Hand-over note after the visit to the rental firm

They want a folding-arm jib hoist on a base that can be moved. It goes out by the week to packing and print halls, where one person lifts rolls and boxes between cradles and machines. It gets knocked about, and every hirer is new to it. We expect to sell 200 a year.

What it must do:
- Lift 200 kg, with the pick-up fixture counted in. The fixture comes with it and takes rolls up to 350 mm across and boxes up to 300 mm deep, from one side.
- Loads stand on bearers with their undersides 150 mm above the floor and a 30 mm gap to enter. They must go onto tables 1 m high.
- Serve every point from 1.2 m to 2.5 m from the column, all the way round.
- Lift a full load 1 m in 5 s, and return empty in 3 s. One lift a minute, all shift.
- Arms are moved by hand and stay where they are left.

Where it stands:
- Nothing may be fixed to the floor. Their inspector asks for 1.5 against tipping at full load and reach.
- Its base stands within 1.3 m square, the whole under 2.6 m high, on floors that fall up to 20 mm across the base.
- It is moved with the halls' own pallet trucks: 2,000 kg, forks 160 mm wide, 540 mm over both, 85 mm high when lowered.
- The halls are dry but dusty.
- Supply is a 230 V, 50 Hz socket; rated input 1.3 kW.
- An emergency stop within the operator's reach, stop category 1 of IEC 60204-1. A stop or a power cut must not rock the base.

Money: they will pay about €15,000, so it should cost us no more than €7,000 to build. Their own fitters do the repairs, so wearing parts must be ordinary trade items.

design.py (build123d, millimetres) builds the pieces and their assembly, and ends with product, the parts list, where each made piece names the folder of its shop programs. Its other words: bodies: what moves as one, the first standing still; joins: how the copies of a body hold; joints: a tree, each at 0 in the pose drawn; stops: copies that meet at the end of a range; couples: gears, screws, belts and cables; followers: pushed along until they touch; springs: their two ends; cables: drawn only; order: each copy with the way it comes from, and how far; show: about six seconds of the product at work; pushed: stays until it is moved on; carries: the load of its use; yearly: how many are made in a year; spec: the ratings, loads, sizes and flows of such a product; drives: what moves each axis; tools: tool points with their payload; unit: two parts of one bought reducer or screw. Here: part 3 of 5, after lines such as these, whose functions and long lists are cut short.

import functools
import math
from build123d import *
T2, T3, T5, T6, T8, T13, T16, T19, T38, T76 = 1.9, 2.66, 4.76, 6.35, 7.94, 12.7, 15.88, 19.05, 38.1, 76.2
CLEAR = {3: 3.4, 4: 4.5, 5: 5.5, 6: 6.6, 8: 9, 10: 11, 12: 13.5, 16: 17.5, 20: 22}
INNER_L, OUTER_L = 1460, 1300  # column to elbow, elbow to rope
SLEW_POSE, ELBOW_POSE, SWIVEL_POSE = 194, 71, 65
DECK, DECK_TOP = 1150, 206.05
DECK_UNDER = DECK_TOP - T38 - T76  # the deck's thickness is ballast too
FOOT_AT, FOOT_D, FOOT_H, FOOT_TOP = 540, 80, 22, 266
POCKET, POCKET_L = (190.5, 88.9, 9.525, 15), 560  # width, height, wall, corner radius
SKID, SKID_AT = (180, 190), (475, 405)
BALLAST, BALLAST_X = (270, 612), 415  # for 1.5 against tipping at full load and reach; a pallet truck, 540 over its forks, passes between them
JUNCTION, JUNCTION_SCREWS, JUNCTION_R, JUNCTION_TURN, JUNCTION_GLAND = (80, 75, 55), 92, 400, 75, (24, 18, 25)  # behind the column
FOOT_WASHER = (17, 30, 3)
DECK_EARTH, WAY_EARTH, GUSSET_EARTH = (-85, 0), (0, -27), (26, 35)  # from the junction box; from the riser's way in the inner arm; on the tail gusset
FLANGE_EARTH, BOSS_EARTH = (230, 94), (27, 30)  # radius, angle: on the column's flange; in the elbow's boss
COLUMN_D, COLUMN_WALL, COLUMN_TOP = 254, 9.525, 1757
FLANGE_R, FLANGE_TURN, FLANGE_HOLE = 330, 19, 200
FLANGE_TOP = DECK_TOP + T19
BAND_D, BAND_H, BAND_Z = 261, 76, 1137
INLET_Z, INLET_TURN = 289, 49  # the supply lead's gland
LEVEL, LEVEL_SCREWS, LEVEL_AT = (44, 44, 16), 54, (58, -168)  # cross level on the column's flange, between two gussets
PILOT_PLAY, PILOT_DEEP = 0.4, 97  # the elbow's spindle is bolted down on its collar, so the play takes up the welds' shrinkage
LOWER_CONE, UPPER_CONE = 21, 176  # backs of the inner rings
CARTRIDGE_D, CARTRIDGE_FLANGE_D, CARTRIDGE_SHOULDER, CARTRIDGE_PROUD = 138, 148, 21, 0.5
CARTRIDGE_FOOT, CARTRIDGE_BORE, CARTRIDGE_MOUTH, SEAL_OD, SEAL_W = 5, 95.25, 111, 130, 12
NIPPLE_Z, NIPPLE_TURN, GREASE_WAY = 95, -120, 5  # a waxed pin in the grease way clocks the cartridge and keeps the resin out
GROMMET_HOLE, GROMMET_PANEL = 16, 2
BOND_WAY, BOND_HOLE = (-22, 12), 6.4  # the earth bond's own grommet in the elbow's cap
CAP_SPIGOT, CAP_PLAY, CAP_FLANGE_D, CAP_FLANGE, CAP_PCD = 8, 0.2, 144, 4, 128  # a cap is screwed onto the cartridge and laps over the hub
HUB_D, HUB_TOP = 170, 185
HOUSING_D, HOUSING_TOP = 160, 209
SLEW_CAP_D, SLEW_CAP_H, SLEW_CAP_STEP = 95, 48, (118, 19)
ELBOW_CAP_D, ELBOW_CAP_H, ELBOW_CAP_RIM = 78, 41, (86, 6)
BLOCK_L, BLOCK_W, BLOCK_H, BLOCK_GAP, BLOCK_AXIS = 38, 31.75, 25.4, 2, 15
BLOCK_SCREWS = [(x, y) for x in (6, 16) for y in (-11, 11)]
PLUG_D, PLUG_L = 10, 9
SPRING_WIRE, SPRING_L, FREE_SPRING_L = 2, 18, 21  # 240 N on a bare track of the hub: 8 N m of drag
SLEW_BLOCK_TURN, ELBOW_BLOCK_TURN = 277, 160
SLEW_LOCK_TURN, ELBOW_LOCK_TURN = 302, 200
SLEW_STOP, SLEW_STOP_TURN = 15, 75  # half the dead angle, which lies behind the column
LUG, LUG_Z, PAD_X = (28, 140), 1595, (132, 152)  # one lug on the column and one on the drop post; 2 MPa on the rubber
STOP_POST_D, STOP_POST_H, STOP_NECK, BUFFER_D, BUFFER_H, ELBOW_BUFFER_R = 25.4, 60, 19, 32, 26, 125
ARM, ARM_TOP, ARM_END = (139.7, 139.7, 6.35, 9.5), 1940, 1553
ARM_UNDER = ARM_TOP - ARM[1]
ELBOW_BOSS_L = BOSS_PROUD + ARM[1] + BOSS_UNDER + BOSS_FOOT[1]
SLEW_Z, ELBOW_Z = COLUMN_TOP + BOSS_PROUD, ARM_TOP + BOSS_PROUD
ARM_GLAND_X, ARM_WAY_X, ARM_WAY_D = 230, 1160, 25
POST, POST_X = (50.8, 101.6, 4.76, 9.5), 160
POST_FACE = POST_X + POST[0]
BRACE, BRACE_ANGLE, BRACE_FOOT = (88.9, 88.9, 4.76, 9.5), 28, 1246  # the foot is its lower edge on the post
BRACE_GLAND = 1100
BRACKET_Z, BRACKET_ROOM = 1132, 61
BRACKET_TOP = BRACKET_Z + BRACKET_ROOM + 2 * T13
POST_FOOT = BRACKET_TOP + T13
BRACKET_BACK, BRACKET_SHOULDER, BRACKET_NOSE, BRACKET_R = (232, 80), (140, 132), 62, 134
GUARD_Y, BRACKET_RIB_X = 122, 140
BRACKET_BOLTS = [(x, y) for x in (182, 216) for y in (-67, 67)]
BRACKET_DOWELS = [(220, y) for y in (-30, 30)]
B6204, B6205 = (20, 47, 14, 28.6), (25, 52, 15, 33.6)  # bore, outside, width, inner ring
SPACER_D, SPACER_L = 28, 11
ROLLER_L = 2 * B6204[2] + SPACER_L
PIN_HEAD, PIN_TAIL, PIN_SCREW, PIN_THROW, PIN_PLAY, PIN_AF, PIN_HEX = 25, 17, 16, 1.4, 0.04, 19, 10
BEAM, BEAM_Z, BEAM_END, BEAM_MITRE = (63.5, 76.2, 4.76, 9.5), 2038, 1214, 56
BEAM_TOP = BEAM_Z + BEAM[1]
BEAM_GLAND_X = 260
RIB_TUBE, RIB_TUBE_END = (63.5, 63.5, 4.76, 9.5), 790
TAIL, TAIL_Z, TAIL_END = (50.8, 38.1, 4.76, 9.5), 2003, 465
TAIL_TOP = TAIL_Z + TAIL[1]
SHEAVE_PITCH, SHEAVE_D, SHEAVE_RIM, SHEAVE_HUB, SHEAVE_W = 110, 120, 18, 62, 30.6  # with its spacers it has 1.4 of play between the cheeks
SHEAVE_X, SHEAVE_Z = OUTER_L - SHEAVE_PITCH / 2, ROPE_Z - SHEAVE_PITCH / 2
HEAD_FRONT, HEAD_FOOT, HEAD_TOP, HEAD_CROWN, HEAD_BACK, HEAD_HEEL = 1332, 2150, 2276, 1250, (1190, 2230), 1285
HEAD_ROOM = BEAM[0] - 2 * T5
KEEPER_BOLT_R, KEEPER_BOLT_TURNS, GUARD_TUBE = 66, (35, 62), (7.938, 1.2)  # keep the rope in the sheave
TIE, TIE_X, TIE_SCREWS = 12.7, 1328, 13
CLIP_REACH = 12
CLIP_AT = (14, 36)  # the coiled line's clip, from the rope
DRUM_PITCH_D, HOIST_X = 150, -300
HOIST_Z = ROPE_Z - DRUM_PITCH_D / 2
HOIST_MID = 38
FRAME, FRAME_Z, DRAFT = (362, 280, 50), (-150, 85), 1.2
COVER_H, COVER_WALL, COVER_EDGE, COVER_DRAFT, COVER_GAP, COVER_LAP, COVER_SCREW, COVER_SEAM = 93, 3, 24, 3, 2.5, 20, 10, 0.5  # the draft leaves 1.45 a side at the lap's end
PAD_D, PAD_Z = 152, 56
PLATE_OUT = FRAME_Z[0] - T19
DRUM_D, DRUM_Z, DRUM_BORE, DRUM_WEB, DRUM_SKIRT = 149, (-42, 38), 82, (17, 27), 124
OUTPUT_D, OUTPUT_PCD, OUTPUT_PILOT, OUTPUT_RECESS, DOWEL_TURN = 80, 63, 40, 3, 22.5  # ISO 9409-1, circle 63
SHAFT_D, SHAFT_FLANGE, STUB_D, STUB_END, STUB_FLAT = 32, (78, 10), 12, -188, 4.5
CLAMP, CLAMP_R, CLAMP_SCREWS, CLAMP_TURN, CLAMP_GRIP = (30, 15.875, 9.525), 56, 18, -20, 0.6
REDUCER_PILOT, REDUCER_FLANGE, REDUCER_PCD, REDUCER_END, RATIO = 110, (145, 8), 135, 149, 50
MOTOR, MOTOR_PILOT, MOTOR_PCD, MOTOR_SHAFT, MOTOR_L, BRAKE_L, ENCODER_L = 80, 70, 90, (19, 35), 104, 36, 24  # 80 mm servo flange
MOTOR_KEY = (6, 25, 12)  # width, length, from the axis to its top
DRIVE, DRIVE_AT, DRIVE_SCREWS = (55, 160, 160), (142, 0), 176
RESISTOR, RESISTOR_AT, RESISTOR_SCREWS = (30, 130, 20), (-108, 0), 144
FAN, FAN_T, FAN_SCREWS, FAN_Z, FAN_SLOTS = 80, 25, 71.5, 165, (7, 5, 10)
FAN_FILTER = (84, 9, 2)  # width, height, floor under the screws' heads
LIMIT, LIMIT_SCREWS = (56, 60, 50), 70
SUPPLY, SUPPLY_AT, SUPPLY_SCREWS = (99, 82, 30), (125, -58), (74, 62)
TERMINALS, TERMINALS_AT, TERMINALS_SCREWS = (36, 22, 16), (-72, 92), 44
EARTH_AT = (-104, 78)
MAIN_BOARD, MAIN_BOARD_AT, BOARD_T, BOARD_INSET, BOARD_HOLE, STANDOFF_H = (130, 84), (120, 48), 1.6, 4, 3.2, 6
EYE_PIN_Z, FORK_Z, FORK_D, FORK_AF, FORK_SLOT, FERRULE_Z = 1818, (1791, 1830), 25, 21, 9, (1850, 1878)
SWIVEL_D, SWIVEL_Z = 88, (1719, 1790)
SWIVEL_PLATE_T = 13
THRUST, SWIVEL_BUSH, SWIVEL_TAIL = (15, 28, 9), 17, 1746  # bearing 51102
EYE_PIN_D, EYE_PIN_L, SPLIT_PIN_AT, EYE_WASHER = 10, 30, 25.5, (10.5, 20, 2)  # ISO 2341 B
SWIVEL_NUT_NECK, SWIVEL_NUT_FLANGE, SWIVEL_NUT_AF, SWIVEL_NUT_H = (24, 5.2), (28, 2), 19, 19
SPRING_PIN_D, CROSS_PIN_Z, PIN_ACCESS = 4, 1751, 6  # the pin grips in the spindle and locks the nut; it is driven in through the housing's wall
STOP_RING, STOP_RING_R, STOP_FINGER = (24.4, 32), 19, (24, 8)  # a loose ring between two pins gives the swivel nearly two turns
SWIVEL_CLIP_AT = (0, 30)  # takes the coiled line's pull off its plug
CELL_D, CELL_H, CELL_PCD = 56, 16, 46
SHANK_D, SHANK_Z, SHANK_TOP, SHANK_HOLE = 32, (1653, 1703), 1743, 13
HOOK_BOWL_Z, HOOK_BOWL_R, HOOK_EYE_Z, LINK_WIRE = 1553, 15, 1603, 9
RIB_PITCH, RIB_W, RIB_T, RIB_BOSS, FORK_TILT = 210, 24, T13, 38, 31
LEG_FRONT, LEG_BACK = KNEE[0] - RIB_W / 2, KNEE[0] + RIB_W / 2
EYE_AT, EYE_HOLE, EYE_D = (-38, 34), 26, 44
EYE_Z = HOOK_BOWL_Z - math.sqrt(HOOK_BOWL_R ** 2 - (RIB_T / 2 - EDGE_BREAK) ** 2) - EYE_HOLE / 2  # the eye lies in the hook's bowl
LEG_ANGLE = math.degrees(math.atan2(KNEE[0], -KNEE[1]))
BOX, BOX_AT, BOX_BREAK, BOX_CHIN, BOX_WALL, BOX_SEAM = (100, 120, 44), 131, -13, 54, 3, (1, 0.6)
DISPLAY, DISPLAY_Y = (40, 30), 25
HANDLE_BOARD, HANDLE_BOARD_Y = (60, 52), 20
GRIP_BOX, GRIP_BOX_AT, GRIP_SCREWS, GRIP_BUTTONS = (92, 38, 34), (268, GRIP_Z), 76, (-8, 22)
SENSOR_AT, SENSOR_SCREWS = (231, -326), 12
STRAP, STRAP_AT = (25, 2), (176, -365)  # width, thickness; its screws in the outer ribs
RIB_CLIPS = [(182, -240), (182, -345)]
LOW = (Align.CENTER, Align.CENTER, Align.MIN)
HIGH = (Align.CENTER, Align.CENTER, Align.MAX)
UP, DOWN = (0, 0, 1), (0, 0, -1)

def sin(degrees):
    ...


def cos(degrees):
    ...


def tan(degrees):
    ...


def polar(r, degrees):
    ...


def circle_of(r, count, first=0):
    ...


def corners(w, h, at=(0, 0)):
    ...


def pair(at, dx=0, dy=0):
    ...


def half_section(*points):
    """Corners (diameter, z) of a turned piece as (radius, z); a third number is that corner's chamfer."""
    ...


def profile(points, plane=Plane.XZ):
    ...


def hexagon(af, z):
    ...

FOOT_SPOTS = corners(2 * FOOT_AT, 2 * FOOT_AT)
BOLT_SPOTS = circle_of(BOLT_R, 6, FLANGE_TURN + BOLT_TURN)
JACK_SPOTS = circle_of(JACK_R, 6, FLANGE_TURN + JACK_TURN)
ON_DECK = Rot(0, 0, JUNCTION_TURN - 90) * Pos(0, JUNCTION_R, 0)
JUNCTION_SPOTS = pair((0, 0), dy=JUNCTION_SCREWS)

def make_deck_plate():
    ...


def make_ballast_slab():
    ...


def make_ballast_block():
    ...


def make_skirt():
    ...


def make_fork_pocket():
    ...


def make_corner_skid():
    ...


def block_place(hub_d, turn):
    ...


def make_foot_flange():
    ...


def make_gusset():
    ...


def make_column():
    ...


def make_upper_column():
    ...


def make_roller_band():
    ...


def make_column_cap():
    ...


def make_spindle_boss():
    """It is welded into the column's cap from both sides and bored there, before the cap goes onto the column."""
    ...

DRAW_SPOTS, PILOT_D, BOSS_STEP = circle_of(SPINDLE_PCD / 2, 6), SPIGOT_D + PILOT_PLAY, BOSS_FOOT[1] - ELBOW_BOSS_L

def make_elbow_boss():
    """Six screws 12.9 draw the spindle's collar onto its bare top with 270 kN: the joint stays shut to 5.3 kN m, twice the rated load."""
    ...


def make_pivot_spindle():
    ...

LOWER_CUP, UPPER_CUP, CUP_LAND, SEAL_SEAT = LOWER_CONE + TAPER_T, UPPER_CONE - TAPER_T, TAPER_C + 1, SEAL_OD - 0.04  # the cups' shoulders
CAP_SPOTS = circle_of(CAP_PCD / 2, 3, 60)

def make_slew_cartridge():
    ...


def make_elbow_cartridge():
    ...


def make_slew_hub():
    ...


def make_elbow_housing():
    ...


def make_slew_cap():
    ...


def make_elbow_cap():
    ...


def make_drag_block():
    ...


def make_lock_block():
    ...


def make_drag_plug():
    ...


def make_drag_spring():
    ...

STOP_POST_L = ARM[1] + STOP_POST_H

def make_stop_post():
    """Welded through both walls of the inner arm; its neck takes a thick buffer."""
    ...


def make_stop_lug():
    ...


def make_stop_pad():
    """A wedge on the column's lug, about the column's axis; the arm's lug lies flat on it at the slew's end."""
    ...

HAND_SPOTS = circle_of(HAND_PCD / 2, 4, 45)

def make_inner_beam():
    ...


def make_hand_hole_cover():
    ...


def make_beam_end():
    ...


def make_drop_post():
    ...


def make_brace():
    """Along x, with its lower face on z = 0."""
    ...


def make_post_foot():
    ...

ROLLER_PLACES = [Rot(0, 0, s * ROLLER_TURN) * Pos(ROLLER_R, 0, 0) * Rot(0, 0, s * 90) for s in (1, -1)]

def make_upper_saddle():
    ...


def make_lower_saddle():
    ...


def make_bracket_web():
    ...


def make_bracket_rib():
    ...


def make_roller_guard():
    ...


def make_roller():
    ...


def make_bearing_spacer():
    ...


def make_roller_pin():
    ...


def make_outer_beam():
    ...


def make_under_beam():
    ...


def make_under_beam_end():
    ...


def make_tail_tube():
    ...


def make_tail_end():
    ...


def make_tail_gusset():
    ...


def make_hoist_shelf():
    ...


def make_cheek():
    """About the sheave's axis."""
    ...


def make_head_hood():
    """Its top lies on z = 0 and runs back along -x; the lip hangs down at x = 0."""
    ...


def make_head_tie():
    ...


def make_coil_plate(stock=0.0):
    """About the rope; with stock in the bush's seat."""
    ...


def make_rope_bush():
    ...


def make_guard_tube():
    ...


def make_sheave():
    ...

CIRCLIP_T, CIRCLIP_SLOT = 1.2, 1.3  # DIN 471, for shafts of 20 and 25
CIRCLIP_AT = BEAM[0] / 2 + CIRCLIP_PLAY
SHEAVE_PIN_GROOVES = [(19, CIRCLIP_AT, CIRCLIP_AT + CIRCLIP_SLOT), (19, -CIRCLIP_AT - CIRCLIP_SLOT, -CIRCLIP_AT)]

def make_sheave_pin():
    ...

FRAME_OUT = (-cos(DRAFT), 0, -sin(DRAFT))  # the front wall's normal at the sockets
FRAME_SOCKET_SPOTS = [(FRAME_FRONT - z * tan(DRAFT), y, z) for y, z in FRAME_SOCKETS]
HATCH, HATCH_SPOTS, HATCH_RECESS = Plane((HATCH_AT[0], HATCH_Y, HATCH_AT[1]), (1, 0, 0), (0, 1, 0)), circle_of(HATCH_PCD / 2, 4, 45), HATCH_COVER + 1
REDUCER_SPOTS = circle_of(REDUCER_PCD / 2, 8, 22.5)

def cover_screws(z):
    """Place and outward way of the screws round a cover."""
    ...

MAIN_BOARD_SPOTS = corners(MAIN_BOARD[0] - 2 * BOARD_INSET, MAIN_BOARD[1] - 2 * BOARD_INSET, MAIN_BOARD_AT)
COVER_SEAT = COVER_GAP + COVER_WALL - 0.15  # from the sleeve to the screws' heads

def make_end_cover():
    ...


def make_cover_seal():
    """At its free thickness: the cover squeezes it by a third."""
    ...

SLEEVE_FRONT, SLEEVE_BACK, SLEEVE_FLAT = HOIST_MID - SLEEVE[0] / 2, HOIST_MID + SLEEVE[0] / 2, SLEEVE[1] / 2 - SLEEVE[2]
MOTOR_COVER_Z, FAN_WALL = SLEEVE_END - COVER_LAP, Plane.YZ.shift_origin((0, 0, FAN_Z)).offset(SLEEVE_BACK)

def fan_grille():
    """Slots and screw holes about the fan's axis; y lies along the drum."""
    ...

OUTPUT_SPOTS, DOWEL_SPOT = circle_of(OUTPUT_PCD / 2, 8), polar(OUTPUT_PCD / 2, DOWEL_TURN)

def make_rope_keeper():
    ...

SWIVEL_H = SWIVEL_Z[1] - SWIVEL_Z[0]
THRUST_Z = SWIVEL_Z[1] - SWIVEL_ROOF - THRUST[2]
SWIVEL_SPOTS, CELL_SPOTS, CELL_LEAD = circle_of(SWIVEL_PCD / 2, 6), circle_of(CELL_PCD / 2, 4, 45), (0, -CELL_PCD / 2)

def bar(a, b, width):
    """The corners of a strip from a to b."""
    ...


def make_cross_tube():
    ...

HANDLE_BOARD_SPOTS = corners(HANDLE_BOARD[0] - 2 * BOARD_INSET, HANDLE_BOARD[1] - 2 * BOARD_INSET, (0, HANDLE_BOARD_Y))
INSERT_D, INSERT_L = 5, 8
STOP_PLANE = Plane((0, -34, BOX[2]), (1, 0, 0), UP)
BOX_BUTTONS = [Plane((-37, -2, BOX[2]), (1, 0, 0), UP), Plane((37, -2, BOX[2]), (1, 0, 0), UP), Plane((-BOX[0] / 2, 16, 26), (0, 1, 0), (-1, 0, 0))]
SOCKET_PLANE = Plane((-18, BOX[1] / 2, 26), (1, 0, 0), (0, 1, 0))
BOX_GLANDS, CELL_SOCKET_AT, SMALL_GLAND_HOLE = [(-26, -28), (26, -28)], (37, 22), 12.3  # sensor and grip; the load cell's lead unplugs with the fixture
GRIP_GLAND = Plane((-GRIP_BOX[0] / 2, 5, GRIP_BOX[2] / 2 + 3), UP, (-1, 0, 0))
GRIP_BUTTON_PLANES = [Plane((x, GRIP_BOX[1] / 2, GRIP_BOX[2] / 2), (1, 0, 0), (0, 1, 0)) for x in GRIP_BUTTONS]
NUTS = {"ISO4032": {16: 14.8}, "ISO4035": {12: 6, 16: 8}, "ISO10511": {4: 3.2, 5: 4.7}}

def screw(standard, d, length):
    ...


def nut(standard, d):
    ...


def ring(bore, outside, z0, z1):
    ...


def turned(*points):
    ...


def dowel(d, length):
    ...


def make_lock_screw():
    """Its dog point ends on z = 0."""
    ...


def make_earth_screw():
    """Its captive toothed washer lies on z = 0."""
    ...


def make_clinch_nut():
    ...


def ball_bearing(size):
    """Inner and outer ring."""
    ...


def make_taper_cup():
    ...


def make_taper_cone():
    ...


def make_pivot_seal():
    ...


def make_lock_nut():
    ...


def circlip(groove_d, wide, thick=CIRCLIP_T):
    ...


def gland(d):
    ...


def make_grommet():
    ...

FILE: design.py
def make_bond_grommet():
    return turned((3, 1.5), (9.5, 1.5, 0.5), (9.5, 0), (BOND_HOLE, 0), (BOND_HOLE, -GROMMET_PANEL), (7.8, -GROMMET_PANEL), (7.8, -GROMMET_PANEL - 0.5), (5.5, -GROMMET_PANEL - 2.5), (3, -GROMMET_PANEL - 2.5))


def make_way_bush():
    barb = -ARM[2] - 0.1
    return turned((19, 2, 0.8), (29, 2, 0.8), (29, 0), (ARM_WAY_D - 0.1, 0), (ARM_WAY_D - 0.1, barb), (ARM_WAY_D + 1, barb), (ARM_WAY_D - 1.5, barb - 4), (22, barb - 4), (22, -2), (19, 0))


def make_buffer():
    return ring(STOP_NECK + 0.1, BUFFER_D, 0, BUFFER_H)


def make_grease_nipple():
    with BuildPart() as nipple:
        revolve(profile(half_section((0, -5.5), (6, -5.5, 0.6), (6, 3), (4.9, 4.4), (4.9, 5.8), (6.5, 6.8), (6.5, 7.9), (3.2, 10.5), (0, 10.5))), Axis.Z)
        extrude(hexagon(7, 0), 3)
    return nipple.part


def make_levelling_foot():
    with BuildPart() as foot:
        revolve(profile(half_section((0, 0), (FOOT_D, 0), (FOOT_D, 4), (44, 12), (28, FOOT_H), (16, FOOT_H), (16, FOOT_TOP, 1), (0, FOOT_TOP))), Axis.Z)
        extrude(hexagon(24, FOOT_H), 9)
    return foot.part


def make_standoff():
    with BuildPart() as post:
        extrude(hexagon(5.5, 0), STANDOFF_H)
        Cylinder(1.5, 6, align=HIGH)
        with Locations((0, 0, STANDOFF_H)):
            Cylinder(1.5, 5, align=HIGH, mode=Mode.SUBTRACT)
    return post.part


def make_cable_clip():
    """The screw's hole is at the origin; the cable runs along y."""
    with BuildPart() as clip:
        with BuildSketch(Plane.XZ):
            with Locations((CLIP_REACH, 5.3)):
                Circle(5.3)
            Polygon((-5, 0), (CLIP_REACH, 0), (CLIP_REACH, 1.6), (-5, 1.6), align=None)
            with Locations((CLIP_REACH, 5.3)):
                Circle(3.5, mode=Mode.SUBTRACT)
        extrude(amount=5, both=True)
        Hole(CLEAR[4] / 2)
    return clip.part


# ---------------------------------------------------------------- bought units

def make_reducer_case():
    neck = REDUCER_END - 28
    with BuildPart() as case:
        revolve(profile(half_section((0, 36), (REDUCER_PILOT, 36, 1), (REDUCER_PILOT, PAD_Z), (REDUCER_FLANGE[0], PAD_Z), (REDUCER_FLANGE[0], PAD_Z + REDUCER_FLANGE[1]), (115, PAD_Z + REDUCER_FLANGE[1]), (115, neck, 3), (0, neck))), Axis.Z)
        with Locations((0, 0, neck)):
            Box(MOTOR + 4, MOTOR + 4, REDUCER_END - neck, align=LOW)
        revolve(profile(half_section((0, 36), (OUTPUT_D + 0.1, 36), (OUTPUT_D + 0.1, 46), (94.1, 46), (94.1, 100.1), (30.1, 100.1), (30.1, 112), (44, 112), (44, REDUCER_END - 4), (MOTOR_PILOT + 0.04, REDUCER_END - 4),
                                     (MOTOR_PILOT + 0.04, REDUCER_END), (0, REDUCER_END))), Axis.Z, mode=Mode.SUBTRACT)
        with Locations(*[(*p, PAD_Z) for p in REDUCER_SPOTS]):
            Cylinder(CLEAR[5] / 2, REDUCER_FLANGE[1], align=LOW, mode=Mode.SUBTRACT)
        with Locations(*[(*p, REDUCER_END) for p in MOTOR_SPOTS]):
            Cylinder(3, 15, align=HIGH, mode=Mode.SUBTRACT)
    return case.part


def make_reducer_output():
    with BuildPart() as carrier:
        revolve(profile(half_section((0, DRUM_WEB[1]), (OUTPUT_D, DRUM_WEB[1], 0.5), (OUTPUT_D, 46.1), (94, 46.1), (94, 100), (16.1, 100), (16.1, 80), (0, 80))), Axis.Z)
        with Locations(*[(*p, DRUM_WEB[1]) for p in OUTPUT_SPOTS]):
            Cylinder(3, 13, align=LOW, mode=Mode.SUBTRACT)
        with Locations((*DOWEL_SPOT, DRUM_WEB[1])):
            Cylinder(3, 7, align=LOW, mode=Mode.SUBTRACT)
    return carrier.part


def make_reducer_input():
    floor = REDUCER_END - MOTOR_SHAFT[1] - 0.5
    with BuildPart() as sun:
        add(turned((0, 80.1), (16, 80.1), (16, 100.1), (30, 100.1), (30, 112.1), (40, 112.1), (40, REDUCER_END - 6), (MOTOR_SHAFT[0] + 0.03, REDUCER_END - 6, 0.5), (MOTOR_SHAFT[0] + 0.03, floor), (0, floor)))
        with Locations((0, 0, floor)):
            Box(MOTOR_KEY[2] + 0.3, MOTOR_KEY[0] + 0.02, MOTOR_SHAFT[1], align=(Align.MIN, Align.CENTER, Align.MIN), mode=Mode.SUBTRACT)
    return sun.part


MOTOR_SPOTS = circle_of(MOTOR_PCD / 2, 4, 45)


def motor_section(z):
    with BuildSketch(Plane.XY.offset(z)) as sketch:
        Rectangle(MOTOR, MOTOR)
        with Locations(*corners(MOTOR, MOTOR)):
            Circle(17.5, mode=Mode.SUBTRACT)  # room for the flange screws
    return sketch.sketch


def make_motor_stator():
    with BuildPart() as stator:
        Box(MOTOR, MOTOR, 8, align=LOW)
        Cylinder(MOTOR_PILOT / 2, 3, align=HIGH)
        extrude(motor_section(8), MOTOR_L - 8)
        with Locations((0, MOTOR / 2 + 7, MOTOR_L - 20)):
            Box(24, 14, 26)  # power and brake socket
        with Locations(*MOTOR_SPOTS):
            Hole(CLEAR[6] / 2)
        revolve(profile(half_section((0, -3), (20.1, -3), (20.1, 16), (45, 16), (45, MOTOR_L - 12), (15.1, MOTOR_L - 12), (15.1, MOTOR_L), (0, MOTOR_L))), Axis.Z, mode=Mode.SUBTRACT)
    return stator.part


def make_motor_rotor():
    d, out = MOTOR_SHAFT
    disc, end = MOTOR_L + 4, MOTOR_L + BRAKE_L + 10
    with BuildPart() as rotor:
        add(turned((0, -out), (d, -out, 0.5), (d, -3), (20, -3), (20, 16.1), (44, 16.1), (44, MOTOR_L - 12.1), (15, MOTOR_L - 12.1), (15, disc), (58, disc), (58, disc + 5), (12, disc + 5), (12, end), (0, end)))
        with Locations((0, 0, 2 - out)):
            Box(MOTOR_KEY[2], MOTOR_KEY[0], MOTOR_KEY[1], align=(Align.MIN, Align.CENTER, Align.MIN))
    return rotor.part


def make_motor_brake():
    with BuildPart() as brake:
        extrude(motor_section(MOTOR_L), BRAKE_L)
        revolve(profile(half_section((0, MOTOR_L), (60, MOTOR_L), (60, MOTOR_L + 9.2), (14, MOTOR_L + 9.2), (14, MOTOR_L + BRAKE_L), (0, MOTOR_L + BRAKE_L))), Axis.Z, mode=Mode.SUBTRACT)
    return brake.part


def make_motor_encoder():
    z = MOTOR_L + BRAKE_L
    with BuildPart() as encoder:
        revolve(profile(half_section((13, z), (70, z), (70, z + ENCODER_L, 4), (0, z + ENCODER_L), (0, z + 11), (13, z + 11))), Axis.Z)
        with Locations((0, 38, z + 10)):
            Box(18, 12, 16)  # encoder socket
    return encoder.part


def eared(size, screws, d, along_x=True, ear=2):
    """A unit's case on a foot with two screw holes."""
    with BuildPart() as unit:
        Box(*size, align=LOW)
        fillet(unit.edges().filter_by(Axis.Z), 2)
        with Locations(Rot(0, 0, 0 if along_x else 90)):
            Box(screws + 2 * d, 4 * d, ear, align=LOW)
            with Locations(*pair((0, 0), screws)):
                Hole(CLEAR[d] / 2)
    return unit.part


def make_servo_drive():
    w, h, deep = DRIVE
    with BuildPart() as drive:
        add(eared(DRIVE, DRIVE_SCREWS, 5, False, 3))
        with Locations(*[(w / 2, 0, z) for z in range(14, 100, 10)]):
            Box(24, h, 6, mode=Mode.SUBTRACT)  # heat sink
        with Locations((-12, -25, deep)):
            Box(16, 90, 12, align=LOW)  # supply, resistor and motor terminals
        with Locations((12, 50, deep), (12, 15, deep), (-12, 55, deep)):
            Box(12, 22, 8, align=LOW)  # control, encoder, display
    return drive.part


def make_braking_resistor():
    with BuildPart() as resistor:
        add(eared(RESISTOR, RESISTOR_SCREWS, 5, False, 3))
        with Locations(*[(x, 0, RESISTOR[2]) for x in (-9, -3, 3, 9)]):
            Box(3, RESISTOR[1], 4, mode=Mode.SUBTRACT)
    return resistor.part


def with_terminals(size, screws, columns, rows):
    with BuildPart() as unit:
        add(eared(size, screws, 4))
        with Locations((0, 0, size[2])):
            with GridLocations(size[0] / (columns + 0.5), size[1] - 12, columns, rows):
                Cylinder(3, 2, align=HIGH, mode=Mode.SUBTRACT)
    return unit.part


def make_limit_switch_case():
    with BuildPart() as case:
        add(eared(LIMIT, LIMIT_SCREWS, 4))
        Cylinder(10.05, 22, align=LOW, mode=Mode.SUBTRACT)
    return case.part


def make_limit_switch_rotor():
    with BuildPart() as rotor:
        with BuildSketch(Plane.XY.offset(2.5)):
            Circle(10)
            with BuildSketch(mode=Mode.SUBTRACT):
                Circle(STUB_D / 2)
                with Locations((STUB_FLAT + 0.02, 0)):
                    Rectangle(STUB_D, STUB_D, align=(Align.MIN, Align.CENTER), mode=Mode.SUBTRACT)
        extrude(amount=19.4)
    return rotor.part


def make_power_supply():
    length, wide, high = SUPPLY
    with BuildPart() as supply:
        Box(length, wide, 1.5, align=LOW)
        with Locations((-8.5, 0)):
            Box(length - 17, wide, high, align=LOW)
            with Locations((0, 0, high)):
                with GridLocations(12, 12, 6, 6):
                    Cylinder(3, 2, mode=Mode.SUBTRACT)
        with Locations((length / 2 - 9, 0)):
            Box(16, wide, 17, align=LOW)  # screw terminals
        with GridLocations(*SUPPLY_SCREWS, 2, 2):
            Cylinder(1.5, 3, align=LOW, mode=Mode.SUBTRACT)
    return supply.part


def make_fan_frame():
    with BuildPart() as frame:
        with BuildSketch(Plane.XY, Plane.XY.offset(FAN_T - 4)):
            RectangleRounded(FAN, FAN, 3.5)
        extrude(amount=4)
        Cylinder(FAN / 2 - 0.2, FAN_T, align=LOW)
        Hole(FAN / 2 - 1.8)
        Cylinder(17.5, 3, align=LOW)
        for turn in (0, 90):
            Box(FAN - 2, 4, 3, rotation=(0, 0, turn), align=LOW)
        with GridLocations(FAN_SCREWS, FAN_SCREWS, 2, 2):
            Cylinder(4, FAN_T, align=LOW)
            Hole(2.15)
    return frame.part


def make_fan_rotor():
    with BuildPart() as rotor:
        with Locations((0, 0, 3)):
            Cylinder(17.5, FAN_T - 3.5, align=LOW)
        with Locations(*[Rot(0, 0, 360 * k / 7) * Pos(25.5, 0, 14) * Rot(40, 0, 0) for k in range(7)]):
            Box(21, 20, 1.2)
    return rotor.part


def make_fan_filter():
    """Guard and mat; z points out of the hoist."""
    wide, high, seat = FAN_FILTER
    with BuildPart() as part:
        with BuildSketch():
            RectangleRounded(wide, wide, 4)
        extrude(amount=high)
        with Locations(*[(*p, seat) for p in corners(FAN_SCREWS, FAN_SCREWS)]):
            Cylinder(4.2, high, align=LOW, mode=Mode.SUBTRACT)
        with Locations(*[(*p, 0) for p in corners(FAN_SCREWS, FAN_SCREWS)]):
            Cylinder(CLEAR[4] / 2, high, align=LOW, mode=Mode.SUBTRACT)
        extrude(Plane.XY.offset(high) * fan_grille(), -3, mode=Mode.SUBTRACT)
    return part.part


def make_cross_level():
    with BuildPart() as level:
        add(eared(LEVEL, LEVEL_SCREWS, 4))
        with Locations(Pos(5, -14, LEVEL[2]), Pos(-14, 5, LEVEL[2]) * Rot(0, 0, 90)):
            Box(28, 8, 8, mode=Mode.SUBTRACT)  # the vials' windows
    return level.part


def make_junction_box():
    reach, apart, high = JUNCTION_GLAND
    with BuildPart() as box:
        add(eared(JUNCTION, JUNCTION_SCREWS, 4, False))
        with Locations(*[Location((JUNCTION[0] / 2, y, high), (0, 90, 0)) for y in (-apart, apart)]):
            Cylinder(10, reach, align=LOW)
    return box.part


def make_earth_tag():
    with BuildPart() as tag:
        with BuildSketch():
            Circle(4)
            Rectangle(12, 4, align=(Align.MIN, Align.CENTER))
            Circle(2.15, mode=Mode.SUBTRACT)
        extrude(amount=0.8)
        with Locations((11, 0, 0)):
            Box(8, 4, 4, align=LOW)
    return tag.part


def make_load_cell():
    with BuildPart() as cell:
        revolve(profile(half_section((12, 1), (22, 1), (22, 5), (36, 5), (36, 0), (CELL_D, 0), (CELL_D, CELL_H - 1, 1), (36, CELL_H - 1), (36, CELL_H - 5), (22, CELL_H - 5), (22, CELL_H), (12, CELL_H))), Axis.Z)
        with Locations(*CELL_SPOTS):
            Cylinder(2, 12, align=LOW, mode=Mode.SUBTRACT)
    return cell.part


# ---------------------------------------------------------------- bought units that show

MAINS_PLUG_T = 26


def make_mains_plug():
    with BuildPart() as plug:
        revolve(profile(half_section((0, 0), (13, 0), (16, 12), (30, 18), (38, 26), (38, 52), (0, 52))), Axis.Z)
        Box(40, MAINS_PLUG_T, 2 * 52, mode=Mode.INTERSECT)
        with Locations(*[(x, 0, 52) for x in (-9.5, 9.5)]):
            Cylinder(2.4, 19, align=LOW)
    return plug.part


def make_rope_eye():
    """Thimble and ferrule; the origin is the middle of the pin that it lies on."""
    ferrule, rise = FERRULE_Z[0] - EYE_PIN_Z, 7 - EYE_PIN_D / 2
    with BuildPart() as eye:
        with BuildSketch(Plane.XZ):
            with Locations((0, rise)):
                Circle(13)
            Polygon((-12.4, rise + 4), (12.4, rise + 4), (4, ferrule + 1), (-4, ferrule + 1), align=None)
            with Locations((0, rise)):
                Circle(7, mode=Mode.SUBTRACT)
            Polygon((-6.6, rise + 2.3), (6.6, rise + 2.3), (0, ferrule - 8), align=None, mode=Mode.SUBTRACT)
        extrude(amount=FORK_SLOT / 2 - 0.5, both=True)
        with Locations((0, 0, ferrule)):
            Cylinder(6, FERRULE_Z[1] - FERRULE_Z[0], align=LOW)
    return eye.part


BAIL_R = 14
BAIL_Z = HOOK_EYE_Z + 12 - LINK_WIRE + BAIL_R + 0.1  # the hook's eye hangs in the bail


def make_hook_shank():
    with BuildPart() as shank:
        revolve(profile(half_section((0, SHANK_Z[0] - 8), (SHANK_D + 4, SHANK_Z[0] - 8, 2), (SHANK_D + 4, SHANK_Z[0] + 2), (SHANK_D, SHANK_Z[0] + 8), (SHANK_D, SHANK_Z[1], 3), (12, SHANK_Z[1]), (12, SHANK_TOP, 1), (0, SHANK_TOP))), Axis.Z)
        with BuildSketch(Plane.XY.offset(BAIL_Z)):
            with Locations((-BAIL_R, 0)):
                Circle(LINK_WIRE / 2 - 0.6)
        revolve(axis=Axis((0, 0, BAIL_Z), (0, -1, 0)), revolution_arc=180)
        with Locations(*[(x, 0, BAIL_Z) for x in (-BAIL_R, BAIL_R)]):
            Cylinder(LINK_WIRE / 2 - 0.6, SHANK_Z[0] - 4 - BAIL_Z, align=LOW)
    return shank.part


def make_hook():
    """In the plane x = 0, its point toward -y."""
    bowl = [(20, 18, 13), (-20, 19, 14), (-55, 19, 14), (-90, 19, 14), (-125, 17, 13), (-160, 13, 10)]  # angle, depth, width
    rows = [((0, HOOK_EYE_Z - 13), -90, 9, 7), ((3, HOOK_EYE_Z - 21), -60, 14, 11), ((13, HOOK_EYE_Z - 31), -45, 16, 12)]
    rows += [(((HOOK_BOWL_R + deep / 2) * cos(a), HOOK_BOWL_Z + (HOOK_BOWL_R + deep / 2) * sin(a)), a - 90, deep, wide) for a, deep, wide in bowl]
    rows += [((-20.5, HOOK_BOWL_Z + 3), 92, 9, 8), ((-22.5, HOOK_BOWL_Z + 11), 112, 5, 5)]
    with BuildPart() as hook:
        for (y, z), heading, deep, wide in rows:
            with BuildSketch(Plane((0, y, z), (1, 0, 0), (0, cos(heading), sin(heading)))):
                Ellipse(wide / 2, deep / 2 + 0.01)
        loft()
        with Locations(Location((0, 0, HOOK_EYE_Z), (0, 90, 0))):
            Torus(12, LINK_WIRE / 2 + 0.5)
    return hook.part


def make_hook_latch():
    with BuildPart() as latch:
        extrude(profile(bar((-5.2, HOOK_EYE_Z - 19.6), (-17.6, HOOK_BOWL_Z + 8), 0.8), Plane.YZ), 5, both=True)
    return latch.part


def make_stop_body():
    return turned((0, -9.5), (16, -9.5), (16, 0), (20, 0), (20, 5, 1), (13.4, 5), (13.4, 0), (0, 0))


def make_stop_head():
    with BuildPart() as head:
        with Locations((0, 0, 13)):
            Cylinder(15, 14, align=LOW)
        fillet(head.edges().group_by(Axis.Z)[-1], 7)
        with Locations((0, 0, 4.2)):
            Cylinder(6.6, 10, align=LOW)
    return head.part


def make_stop_contacts():
    with BuildPart() as contacts:
        with Locations((0, 0, -9.5)):
            Box(20, 20, 6, align=HIGH)
            fillet(contacts.edges().filter_by(Axis.Z), 2)
            with GridLocations(8.8, 0, 2, 1):
                Box(8.5, 17.8, 18.5, align=HIGH)
            with GridLocations(8.8, 13.3, 2, 2):
                Box(2.8, 0.5, 24.5, align=HIGH)
    return contacts.part


SOLD_PANEL = 2  # where the buttons' nuts stand as sold


def make_stop_nut():
    with BuildPart() as part:
        with BuildSketch(Plane.XY.offset(-SOLD_PANEL)):
            Circle(10)
            with PolarLocations(10, 12):
                Circle(1, mode=Mode.SUBTRACT)
            Circle(8, mode=Mode.SUBTRACT)
        extrude(amount=-4)
    return part.part


def make_button_nut():
    with BuildPart() as part:
        extrude(hexagon(14, -SOLD_PANEL), -3)
        Hole(6.04)
    return part.part


@functools.cache
def thin_nut(d, af, high):
    with BuildPart() as part:
        extrude(hexagon(af, 0), high)
        Hole(d / 2)
    return part.part


def make_button_body():
    return turned((0, -22), (6, -22), (6, -18), (10, -18), (10, -12), (12, -12), (12, 0), (14, 0), (14, 1.5, 0.8), (9.2, 1.5), (9.2, 0), (10.2, 0), (10.2, -2.6), (0, -2.6))

def make_button_cap():
    return turned((0, -1), (10.1, -1), (10.1, 0), (9.1, 0), (9.1, 3.5, 0.4), (0, 3.5))


def make_display():
    with BuildPart() as display:
        Box(DISPLAY[0] + 10, DISPLAY[1] + 10, 1.5, align=LOW)
        Box(*DISPLAY, 9, align=HIGH)
        with Locations((0, 0, 1.5)):
            Box(DISPLAY[0] + 2, DISPLAY[1], 0.5, align=HIGH, mode=Mode.SUBTRACT)
    return display.part


def make_socket():
    with BuildPart() as socket:
        revolve(profile(half_section((0, -11), (16, -11), (16, 0), (19, 0), (19, 2.5), (12, 2.5), (12, 14), (9, 14), (9, 5), (0, 5))), Axis.Z)
    return socket.part


PLUG_BEND, PLUG_END = 28, 52


def make_line_plug():
    """Screws on along z; the line leaves along +y."""
    with BuildPart() as plug:
        revolve(profile(half_section((12, 6), (15, 6), (15, 18), (13, 18), (13, PLUG_BEND + 7, 2), (0, PLUG_BEND + 7), (0, 14.2), (12, 14.2))), Axis.Z)
        with Locations(Location((0, 0, PLUG_BEND), (-90, 0, 0))):
            Cone(6, 5, 36, align=LOW)
    return plug.part


def make_straight_plug():
    return turned((12, 6), (19, 6), (19, 20), (17, 20), (17, PLUG_END - 10), (15, PLUG_END - 10), (15, PLUG_END, 1), (0, PLUG_END), (0, 14.2), (12, 14.2))


def make_load_strap():
    """About the fixture's top tube: closed across the empty legs, its spare length rolled up beside the buckle."""
    wide, thick, half = *STRAP, RIB_PITCH + RIB_T / 2
    with BuildPart() as strap:
        with BuildSketch(Plane.XY.offset(STRAP_AT[1])):
            with Locations((LEG_FRONT - thick, 0)):
                Rectangle(LEG_BACK - LEG_FRONT + thick, 2 * (half + thick), align=(Align.MIN, Align.CENTER))
            with Locations((LEG_FRONT, 0)):
                Rectangle(LEG_BACK - LEG_FRONT, 2 * half, align=(Align.MIN, Align.CENTER), mode=Mode.SUBTRACT)
        extrude(amount=wide / 2, both=True)
        with Locations((LEG_FRONT - thick / 2, 105, STRAP_AT[1])):
            Box(14, 50, 32, align=(Align.MAX, Align.CENTER, Align.CENTER))  # buckle
        with Locations((LEG_FRONT - thick / 2 - 31, 45, STRAP_AT[1])):
            Cylinder(31, wide)
        with Locations(Location((STRAP_AT[0], 0, STRAP_AT[1]), (90, 0, 0))):
            Cylinder(CLEAR[5] / 2, 2 * half + 10, mode=Mode.SUBTRACT)
    return strap.part


def make_hand_sensor():
    with BuildPart() as sensor:
        with Locations((0, 6)):
            Box(20, 22, 10, align=LOW)
        fillet(sensor.edges().filter_by(Axis.Z), 3)
        with Locations(*pair((0, 0), SENSOR_SCREWS)):
            Hole(CLEAR[3] / 2)
    return sensor.part


# ---------------------------------------------------------------- places

WORLD, FLIP, UPRIGHT = Location(), Rot(180, 0, 0), Rot(90, 0, 0)
INNER = Rot(0, 0, SLEW_POSE)
ELBOW = INNER * Pos(INNER_L, 0, 0)
OUTER = ELBOW * Rot(0, 0, ELBOW_POSE)
BACK = OUTER * Rot(0, 0, 180)
HOIST = OUTER * Location(Plane((HOIST_X, 0, HOIST_Z), (-1, 0, 0), (0, 1, 0)))
ROPE = OUTER * Pos(OUTER_L, 0, 0)
HOOK = ROPE * Rot(0, 0, SWIVEL_POSE)
ROPE_END = HOOK * Rot(0, 0, 90)
FORK = HOOK * Pos(0, 0, EYE_Z) * Rot(0, FORK_TILT, 0) * Pos(-EYE_AT[0], 0, -EYE_AT[1])


def facing(place, at, way):
    return place * Location(Plane(at, z_dir=way))


def standing(place, spots, z, way=UP):
    return [facing(place, (*p, z), way) for p in spots]


def stacked(places, *heights):
    return [place * Pos(0, 0, z) for place in places for z in heights]


INLET = Rot(0, 0, INLET_TURN)
FEET = standing(WORLD, FOOT_SPOTS, 0)
SPINDLES = [Pos(0, 0, SLEW_Z), ELBOW * Pos(0, 0, ELBOW_Z)]
HUBS = [INNER * Pos(0, 0, SLEW_Z), OUTER * Pos(0, 0, ELBOW_Z)]
CAPS = [place * Pos(0, 0, top + CARTRIDGE_PROUD) for place, top in zip(HUBS, (HUB_TOP, HOUSING_TOP))]
GROMMETS = [CAPS[0] * Pos(0, 0, SLEW_CAP_H), CAPS[1] * Pos(0, 0, ELBOW_CAP_H)]
BOND_GROMMET = GROMMETS[1] * Pos(*BOND_WAY)
TAPERS = [hub_place * p for hub_place in HUBS for p in (Pos(0, 0, LOWER_CUP) * FLIP, Pos(0, 0, UPPER_CUP))]
NIPPLES = [facing(p, (*polar(d / 2, NIPPLE_TURN), NIPPLE_Z), (*polar(1, NIPPLE_TURN), 0)) for p, d in zip(HUBS, (HUB_D, HOUSING_D))]
BLOCKS = [Pos(0, 0, COLUMN_TOP) * block_place(HUB_D, SLEW_BLOCK_TURN), ELBOW * Pos(0, 0, ARM_TOP) * block_place(HOUSING_D, ELBOW_BLOCK_TURN)]
PLUGS = [p * Pos(-BLOCK_GAP, 0, BLOCK_AXIS) * Rot(0, 90, 0) for p in BLOCKS]
LOCK_BLOCKS = [Pos(0, 0, COLUMN_TOP) * block_place(HUB_D, SLEW_LOCK_TURN), ELBOW * Pos(0, 0, ARM_TOP) * block_place(HOUSING_D, ELBOW_LOCK_TURN)]
LOCKS = [p * Pos(0, 0, BLOCK_AXIS) * Rot(0, 90, 0) for p in LOCK_BLOCKS]
STOP_POST = ELBOW * Pos(-ELBOW_BUFFER_R, 0, ARM_UNDER)
COLUMN_STOP = Rot(0, 0, SLEW_STOP_TURN)
LUGS = [place * Pos(x, T16 / 2, LUG_Z) * UPRIGHT for place, x in ((COLUMN_STOP, COLUMN_D / 2), (INNER, POST_X - LUG[0]))]
STOP_PADS = [COLUMN_STOP * Pos(0, 0, LUG_Z + LUG[1] / 2) * side for side in (WORLD, FLIP)]
HAND_PLACE = INNER * Pos(ARM_WAY_X, 0, ARM_TOP)
WAY_PLACE = INNER * Pos(ARM_WAY_X, 0, ARM_UNDER + ARM[2])
UNDER_ELBOW = SPINDLES[1] * Pos(0, 0, -ELBOW_BOSS_L)
ARM_PLACE = INNER * Pos(0, 0, ARM_TOP - ARM[1] / 2)
BRACE_PLACE = INNER * Pos(POST_FACE, 0, BRACE_FOOT) * Rot(0, -BRACE_ANGLE, 0)
BRACKET = INNER * Pos(0, 0, BRACKET_Z + T13)
ROLLERS = [BRACKET * p * Pos(0, 0, SPACER_L) for p in ROLLER_PLACES]
PINS = [BRACKET * p * Pos(-PIN_THROW, 0, 0) for p in ROLLER_PLACES]
UNDER_BEAM = OUTER * Pos(0, 0, BEAM_Z - RIB_TUBE[1] / 2)
UNDER_BEAM_END = UNDER_BEAM * Pos(RIB_TUBE_END - RIB_TUBE[1] / 2 * tan(BEAM_MITRE), 0, 0) * Rot(0, 90 + BEAM_MITRE, 0)
TAIL_PLACE = BACK * Pos(0, 0, TAIL_Z + TAIL[1] / 2)
TAIL_GUSSET_PLACE = BACK * Pos(HOUSING_D / 2, T6 / 2, TAIL_TOP) * UPRIGHT
SHEAVE_AXLE = OUTER * Pos(SHEAVE_X, 0, SHEAVE_Z) * UPRIGHT
KEEPER_BOLT_SPOTS = [polar(KEEPER_BOLT_R, a) for a in KEEPER_BOLT_TURNS]
COIL_PLACE = ROPE * Pos(0, 0, HEAD_FOOT - T6)
BALL_BEARINGS = stacked(ROLLERS, 0, ROLLER_L - B6204[2]) + stacked([SHEAVE_AXLE], -SHEAVE_W / 2, SHEAVE_W / 2 - B6204[2])
SPACERS = stacked(ROLLERS, -SPACER_L, B6204[2]) + stacked([SHEAVE_AXLE], -SHEAVE_W / 2 - SPACER_L, SHEAVE_W / 2)

MOTOR_PLACE = HOIST * Pos(0, 0, REDUCER_END)
END_PLATE = HOIST * Pos(0, 0, FRAME_Z[0])
COVERS = [END_PLATE * FLIP * Pos(0, 0, COVER_SEAM), HOIST * Pos(0, 0, MOTOR_COVER_Z)]
COVER_SCREWS = [facing(cover, Vector(p) + Vector(way) * COVER_SEAT, way) for cover in COVERS for p, way in cover_screws(COVER_SCREW)]
ROPE_CLAMP = HOIST * Rot(0, 0, CLAMP_TURN) * Pos(CLAMP_R, 0, DRUM_Z[0]) * FLIP
FAN_PLACE = HOIST * Pos(SLEEVE_BACK - T2, 0, FAN_Z) * Rot(0, -90, 0)
FAN_SPOTS = corners(FAN_SCREWS, FAN_SCREWS)
FAN_TURNED = FAN_PLACE * Pos(0, 0, FAN_T) * FLIP  # it blows inward, past its struts
EAR, TAG_T = 2, 0.8


def on_end_plate(at):
    return HOIST * Pos(*at, PLATE_OUT) * FLIP


MAIN_BOARD_PLACE = on_end_plate(MAIN_BOARD_AT) * Pos(0, 0, STANDOFF_H)
JUNCTION_PLACE = Pos(0, 0, DECK_TOP) * ON_DECK
LEVEL_PLACE = Pos(*LEVEL_AT, FLANGE_TOP)
EARTHS = [
    on_end_plate(EARTH_AT),  # hoist
    JUNCTION_PLACE * Pos(*DECK_EARTH),  # base
    SPINDLES[1] * Rot(0, 0, BOSS_EARTH[1]) * Pos(BOSS_EARTH[0], 0, -PILOT_DEEP) * Rot(0, 0, 180),  # inner arm, to the outer
    TAIL_GUSSET_PLACE * Pos(*GUSSET_EARTH, T6) * Rot(0, 0, 90),  # outer arm
    Rot(0, 0, FLANGE_EARTH[1]) * Pos(FLANGE_EARTH[0], 0, FLANGE_TOP),  # column
    WAY_PLACE * Pos(*WAY_EARTH) * Rot(0, 0, 180),  # inner arm, from the riser
]
GLANDS = [
    facing(INLET, (COLUMN_D / 2, 0, INLET_Z), (1, 0, 0)),
    INNER * Pos(ARM_GLAND_X, 0, ARM_TOP),
    BRACE_PLACE * Pos(BRACE_GLAND, 0, 0) * FLIP,
    UNDER_ELBOW * FLIP,
    OUTER * Pos(BEAM_GLAND_X, 0, BEAM_TOP),
]
SUPPLY_SOCKET, SIGNAL_SOCKET = [facing(HOIST, p, FRAME_OUT) for p in FRAME_SOCKET_SPOTS]
HATCH_PLACE = HOIST * Location(HATCH)

THRUST_PLACE = ROPE_END * Pos(0, 0, THRUST_Z)
THRUST_BACK = THRUST_PLACE * Pos(0, 0, THRUST[2]) * FLIP
SWIVEL_PLACE = HOOK * Pos(0, 0, SWIVEL_Z[0])
CELL_PLACE = SWIVEL_PLACE * Pos(0, 0, 2)
EYE_PIN = ROPE_END * Pos(0, 0, EYE_PIN_Z) * UPRIGHT * FLIP * Pos(0, 0, FORK_AF / 2)
SPLIT_PIN = EYE_PIN * Pos(0, -EYE_PIN_D / 2, -SPLIT_PIN_AT) * UPRIGHT
STOP_RING_PLACE = THRUST_PLACE * Pos(0, 0, -SWIVEL_NUT_NECK[1])
SPRING_PINS = [facing(HOOK, (30 - SWIVEL_NUT_AF / 2, 0, CROSS_PIN_Z), (1, 0, 0)), SWIVEL_PLACE * Pos(STOP_RING_R, 0, SWIVEL_H) * Rot(0, 0, 90)]  # in the nut, in the housing
RIBS = [FORK * Pos(0, y + RIB_T / 2, 0) * UPRIGHT for y in (-RIB_PITCH, 0, RIB_PITCH)]
RIB_FACES = stacked(RIBS, RIB_T)
STRAP_SPOTS = [RIB_FACES[0] * Pos(*STRAP_AT, STRAP[1]), facing(RIBS[2], (*STRAP_AT, -STRAP[1]), DOWN)]
BOX_PLATE = FORK * Rot(0, 90 - LEG_ANGLE, 0) * Pos(BOX_AT, 0, RIB_W / 2) * Rot(0, 0, 90)
BOX_PLACE = BOX_PLATE * Pos(0, 0, T6)
HANDLE_BOARD_PLACE = BOX_PLACE * Pos(0, HANDLE_BOARD_Y, STANDOFF_H)
GRIP_LID = RIB_FACES[2] * Pos(*GRIP_BOX_AT)
GRIP_PLACE = GRIP_LID * Pos(0, 0, T3)
SENSOR_PLACE = RIB_FACES[1] * Pos(*SENSOR_AT)
STOP_PLACE, SOCKET_PLACE = BOX_PLACE * Location(STOP_PLANE), BOX_PLACE * Location(SOCKET_PLANE) * Rot(0, 0, 90)
BUTTONS = [BOX_PLACE * Location(p) for p in BOX_BUTTONS] + [GRIP_PLACE * Location(p) for p in GRIP_BUTTON_PLANES]
CELL_SOCKET = BOX_PLATE * Pos(*CELL_SOCKET_AT) * Rot(0, 180, 0)
SMALL_GLANDS = standing(BOX_PLATE, BOX_GLANDS, 0, DOWN) + [GRIP_PLACE * Location(GRIP_GLAND)]
STANDOFFS = standing(HOIST, MAIN_BOARD_SPOTS, PLATE_OUT, DOWN) + standing(BOX_PLACE, HANDLE_BOARD_SPOTS, 0)
CLIPS = [
    COIL_PLACE * Pos(*CLIP_AT, 0) * Rot(0, 0, 90) * FLIP,
    *[RIB_FACES[2] * Pos(*p) * Rot(0, 0, 180) for p in RIB_CLIPS],
    SWIVEL_PLACE * Pos(*SWIVEL_CLIP_AT, -SWIVEL_PLATE_T) * Rot(0, 0, 90) * FLIP,
]
MAINS_PLUG = Pos(345, 110, DECK_TOP + MAINS_PLUG_T / 2) * Rot(0, 0, 150) * UPRIGHT


if __name__ == "__main__":
    skirt, pocket, skid, foot, gusset = make_skirt(), make_fork_pocket(), make_corner_skid(), make_levelling_foot(), make_gusset()
    spindle, cup, cone, seal, lock_nut = make_pivot_spindle(), make_taper_cup(), make_taper_cone(), make_pivot_seal(), make_lock_nut()
    nipple, grommet, ballast, block, plug, spring = make_grease_nipple(), make_grommet(), make_ballast_block(), make_drag_block(), make_drag_plug(), make_drag_spring()
    guard, roller, pin, spacer, cheek, keeper = make_roller_guard(), make_roller(), make_roller_pin(), make_bearing_spacer(), make_cheek(), make_rope_keeper()
    cover, standoff, clip, cross_tube, button, button_cap = make_end_cover(), make_standoff(), make_cable_clip(), make_cross_tube(), make_button_body(), make_button_cap()
    inner_ring, outer_ring = ball_bearing(B6204)
    drum_inner_ring, drum_outer_ring = ball_bearing(B6205)
    insert, clinch_nut, earth_tag, guard_tube = ring(4, INSERT_D, -INSERT_L, 0), make_clinch_nut(), make_earth_tag(), make_guard_tube()
    pin_circlip, button_nut = circlip(SHEAVE_PIN_GROOVES[0][0], 2.6), make_button_nut()
    lug, pad, socket, angled_plug, straight_plug = make_stop_lug(), make_stop_pad(), make_socket(), make_line_plug(), make_straight_plug()
    lock_block, lock_screw, earth_screw, cover_seal = make_lock_block(), make_lock_screw(), make_earth_screw(), make_cover_seal()
    terminals, foot_washer = with_terminals(TERMINALS, TERMINALS_SCREWS, 3, 2), ring(*FOOT_WASHER[:2], 0, FOOT_WASHER[2])

    assembly = Compound(children=[
        Pos(0, 0, DECK_UNDER) * make_ballast_slab(),  # Ballast slab
        Pos(0, 0, DECK_TOP - T38) * make_deck_plate(),  # Deck plate
        *[Rot(0, 0, 90 * k) * Pos(T13 / 2, (T13 - DECK) / 2, DECK_UNDER + T76 / 2) * skirt for k in range(4)],  # Skirt
        *[Rot(0, 0, turn) * Pos(-DECK / 2, 0, DECK_UNDER - POCKET[1] / 2) * pocket for turn in (90, -90)],  # Fork pocket
        *[p * skid for p in standing(WORLD, corners(2 * SKID_AT[0], 2 * SKID_AT[1]), DECK_UNDER - T76)],  # Corner skid
        *[Rot(0, 0, turn) * Pos(BALLAST_X, 0, DECK_UNDER - T76) * ballast for turn in (180, 0)],  # Ballast block
        *[p * foot for p in FEET],  # Levelling foot
        *[p * nut("ISO4032", 16) for p in stacked(FEET, DECK_UNDER - NUTS["ISO4032"][16])],  # Foot nut
        *[p * foot_washer for p in stacked(FEET, DECK_TOP)],  # Deck washer
        *[p * nut("ISO4032", 16) for p in stacked(FEET, DECK_TOP + FOOT_WASHER[2])],  # Deck nut
        MAINS_PLUG * make_mains_plug(),  # Mains plug
        JUNCTION_PLACE * make_junction_box(),  # Junction box
        *[p * screw("ISO4762", 4, 12) for p in standing(JUNCTION_PLACE, JUNCTION_SPOTS, EAR)],  # Junction screw

        Pos(0, 0, DECK_TOP) * make_foot_flange(),  # Foot flange
        INLET * Pos(0, 0, FLANGE_TOP) * make_column(),  # Column
        *[Rot(0, 0, FLANGE_TURN + 60 * k) * Pos(COLUMN_D / 2, T16 / 2, FLANGE_TOP) * UPRIGHT * gusset for k in range(6)],  # Gusset
        Pos(0, 0, BAND_Z) * make_roller_band(),  # Roller band
        Pos(0, 0, BAND_Z + BAND_H) * make_upper_column(),  # Upper column
        Pos(0, 0, COLUMN_TOP - T16) * make_column_cap(),  # Column cap
        *[p * screw("ISO4762", 20, 90) for p in standing(WORLD, BOLT_SPOTS, FLANGE_TOP)],  # Flange bolt
        *[p * screw("ISO4762", 16, 50) for p in standing(WORLD, JACK_SPOTS, DECK_TOP + 50)],  # Jack screw
        *[p * nut("ISO4032", 16) for p in standing(WORLD, JACK_SPOTS, FLANGE_TOP)],  # Jack nut
        LEVEL_PLACE * make_cross_level(),  # Cross level
        *[p * screw("ISO4762", 4, 12) for p in standing(LEVEL_PLACE, pair((0, 0), LEVEL_SCREWS), EAR)],  # Level screw

        SPINDLES[0] * make_spindle_boss(),  # Spindle boss
        SPINDLES[1] * make_elbow_boss(),  # Elbow boss
        HUBS[0] * make_slew_cartridge(),  # Slew cartridge
        HUBS[1] * make_elbow_cartridge(),  # Elbow cartridge
        *[p * spindle for p in SPINDLES],  # Pivot spindle
        *[p * cup for p in TAPERS],  # Taper bearing outer ring
        *[p * cone for p in TAPERS],  # Taper bearing inner ring
        *[p * seal for p in stacked(HUBS, CARTRIDGE_FOOT)],  # Pivot seal
        *[p * lock_nut for p in stacked(SPINDLES, UPPER_CONE)],  # Bearing nut
        *[p * nipple for p in NIPPLES],  # Grease nipple
        CAPS[0] * make_slew_cap(),  # Slew cap
        CAPS[1] * make_elbow_cap(),  # Elbow cap
        *[p * screw("ISO7380", 4, 12) for place in CAPS for p in standing(place, CAP_SPOTS, CAP_FLANGE)],  # Cap screw
        *[p * grommet for p in GROMMETS],  # Grommet
        BOND_GROMMET * make_bond_grommet(),  # Bond grommet
        *[p * block for p in BLOCKS],  # Drag block
        *[p * lock_block for p in LOCK_BLOCKS],  # Lock block
        *[p * lock_screw for p in LOCKS],  # Lock screw
        *[p * screw("ISO4762", 5, 35) for place in BLOCKS + LOCK_BLOCKS for p in standing(place, BLOCK_SCREWS, BLOCK_H)],  # Block screw
        *[p * plug for p in PLUGS],  # Drag plug
        *[p * spring for p in stacked(PLUGS, PLUG_L)],  # Drag spring
        *[p * screw("ISO4017", 12, 25) for p in stacked(PLUGS, PLUG_L + SPRING_L + 25)],  # Drag screw
        *[p * nut("ISO4035", 12) for p in stacked(PLUGS, BLOCK_GAP + BLOCK_L)],  # Drag nut
        *[p * gland(16) for p in GLANDS],  # Gland

        HUBS[0] * make_slew_hub(),  # Slew hub
        ARM_PLACE * make_inner_beam(),  # Inner beam
        ARM_PLACE * Pos(ARM_END, 0, 0) * Rot(0, 90, 0) * make_beam_end(),  # Beam end
        INNER * Pos(POST_X + POST[0] / 2, 0, POST_FOOT) * make_drop_post(),  # Drop post
        BRACE_PLACE * make_brace(),  # Brace
        INNER * Pos(0, 0, BRACKET_TOP) * make_post_foot(),  # Post foot
        STOP_POST * make_stop_post(),  # Stop post
        STOP_POST * Pos(0, 0, STOP_POST_L - BUFFER_H) * make_buffer(),  # Buffer
        *[p * lug for p in LUGS],  # Stop lug
        *[p * pad for p in STOP_PADS],  # Stop pad
        WAY_PLACE * make_way_bush(),  # Way bush
        HAND_PLACE * make_hand_hole_cover(),  # Hand hole cover
        *[p * screw("ISO7380", 4, 10) for p in standing(HAND_PLACE, HAND_SPOTS, T3)],  # Hand hole screw
        *[p * screw("ISO4762", 10, 90) for p in standing(UNDER_ELBOW, DRAW_SPOTS, 0, DOWN)],  # Draw screw
        BRACKET * Pos(0, 0, -T13) * make_lower_saddle(),  # Lower saddle
        BRACKET * Pos(0, 0, BRACKET_ROOM) * make_upper_saddle(),  # Upper saddle
        BRACKET * Pos(BRACKET_BACK[0] - T6, 0, BRACKET_ROOM / 2) * Rot(0, 0, 90) * UPRIGHT * make_bracket_web(),  # Bracket web
        BRACKET * Pos(BRACKET_RIB_X, T6 / 2, 0) * UPRIGHT * make_bracket_rib(),  # Bracket rib
        *[BRACKET * Pos((BRACKET_NOSE + BRACKET_SHOULDER[0]) / 2, s * GUARD_Y, BRACKET_ROOM / 2) * Rot(-90 * s, 0, 0) * guard for s in (1, -1)],  # Roller guard
        *[p * screw("ISO4017", 10, 25) for p in standing(INNER, BRACKET_BOLTS, POST_FOOT)],  # Bracket bolt
        *[p * dowel(8, 20) for p in standing(INNER, BRACKET_DOWELS, BRACKET_TOP - 11)],  # Bracket dowel
        *[p * roller for p in ROLLERS],  # Roller
        *[p * pin for p in PINS],  # Roller pin
        *[p * FLIP * nut("ISO4035", PIN_SCREW) for p in stacked(PINS, -T13)],  # Roller nut
        *[p * inner_ring for p in BALL_BEARINGS],  # Ball bearing inner ring
        *[p * outer_ring for p in BALL_BEARINGS],  # Ball bearing outer ring
        *[p * spacer for p in SPACERS],  # Bearing spacer

        HUBS[1] * make_elbow_housing(),  # Elbow housing
        OUTER * Pos(0, 0, BEAM_Z + BEAM[1] / 2) * make_outer_beam(),  # Outer beam
        UNDER_BEAM * make_under_beam(),  # Under beam
        UNDER_BEAM_END * make_under_beam_end(),  # Under beam end
        TAIL_PLACE * make_tail_tube(),  # Tail tube
        TAIL_PLACE * Pos(TAIL_END, 0, 0) * Rot(0, 0, 90) * UPRIGHT * make_tail_end(),  # Tail end
        TAIL_GUSSET_PLACE * make_tail_gusset(),  # Tail gusset
        OUTER * Pos(HOIST_X - HOIST_MID, 0, TAIL_TOP) * make_hoist_shelf(),  # Hoist shelf
        *[p * cheek for p in stacked([SHEAVE_AXLE], -BEAM[0] / 2, HEAD_ROOM / 2)],  # Cheek
        OUTER * Pos(HEAD_FRONT, 0, HEAD_TOP) * make_head_hood(),  # Head hood
        OUTER * Pos(TIE_X, 0, HEAD_FOOT) * make_head_tie(),  # Head tie
        SHEAVE_AXLE * Pos(0, 0, -SHEAVE_W / 2) * make_sheave(),  # Sheave
        SHEAVE_AXLE * make_sheave_pin(),  # Sheave pin
        *[p * pin_circlip for p in stacked([SHEAVE_AXLE], CIRCLIP_AT, -CIRCLIP_AT - CIRCLIP_T)],  # Pin circlip
        *[p * guard_tube for p in standing(SHEAVE_AXLE, KEEPER_BOLT_SPOTS, 0)],  # Guard tube
        *[p * screw("ISO4762", 5, 75) for p in standing(SHEAVE_AXLE, KEEPER_BOLT_SPOTS, BEAM[0] / 2)],  # Rope guard bolt
        *[p * nut("ISO10511", 5) for p in standing(SHEAVE_AXLE, KEEPER_BOLT_SPOTS, -BEAM[0] / 2, DOWN)],  # Rope guard nut
        COIL_PLACE * make_coil_plate(),  # Coil plate
        COIL_PLACE * make_rope_bush(),  # Rope bush
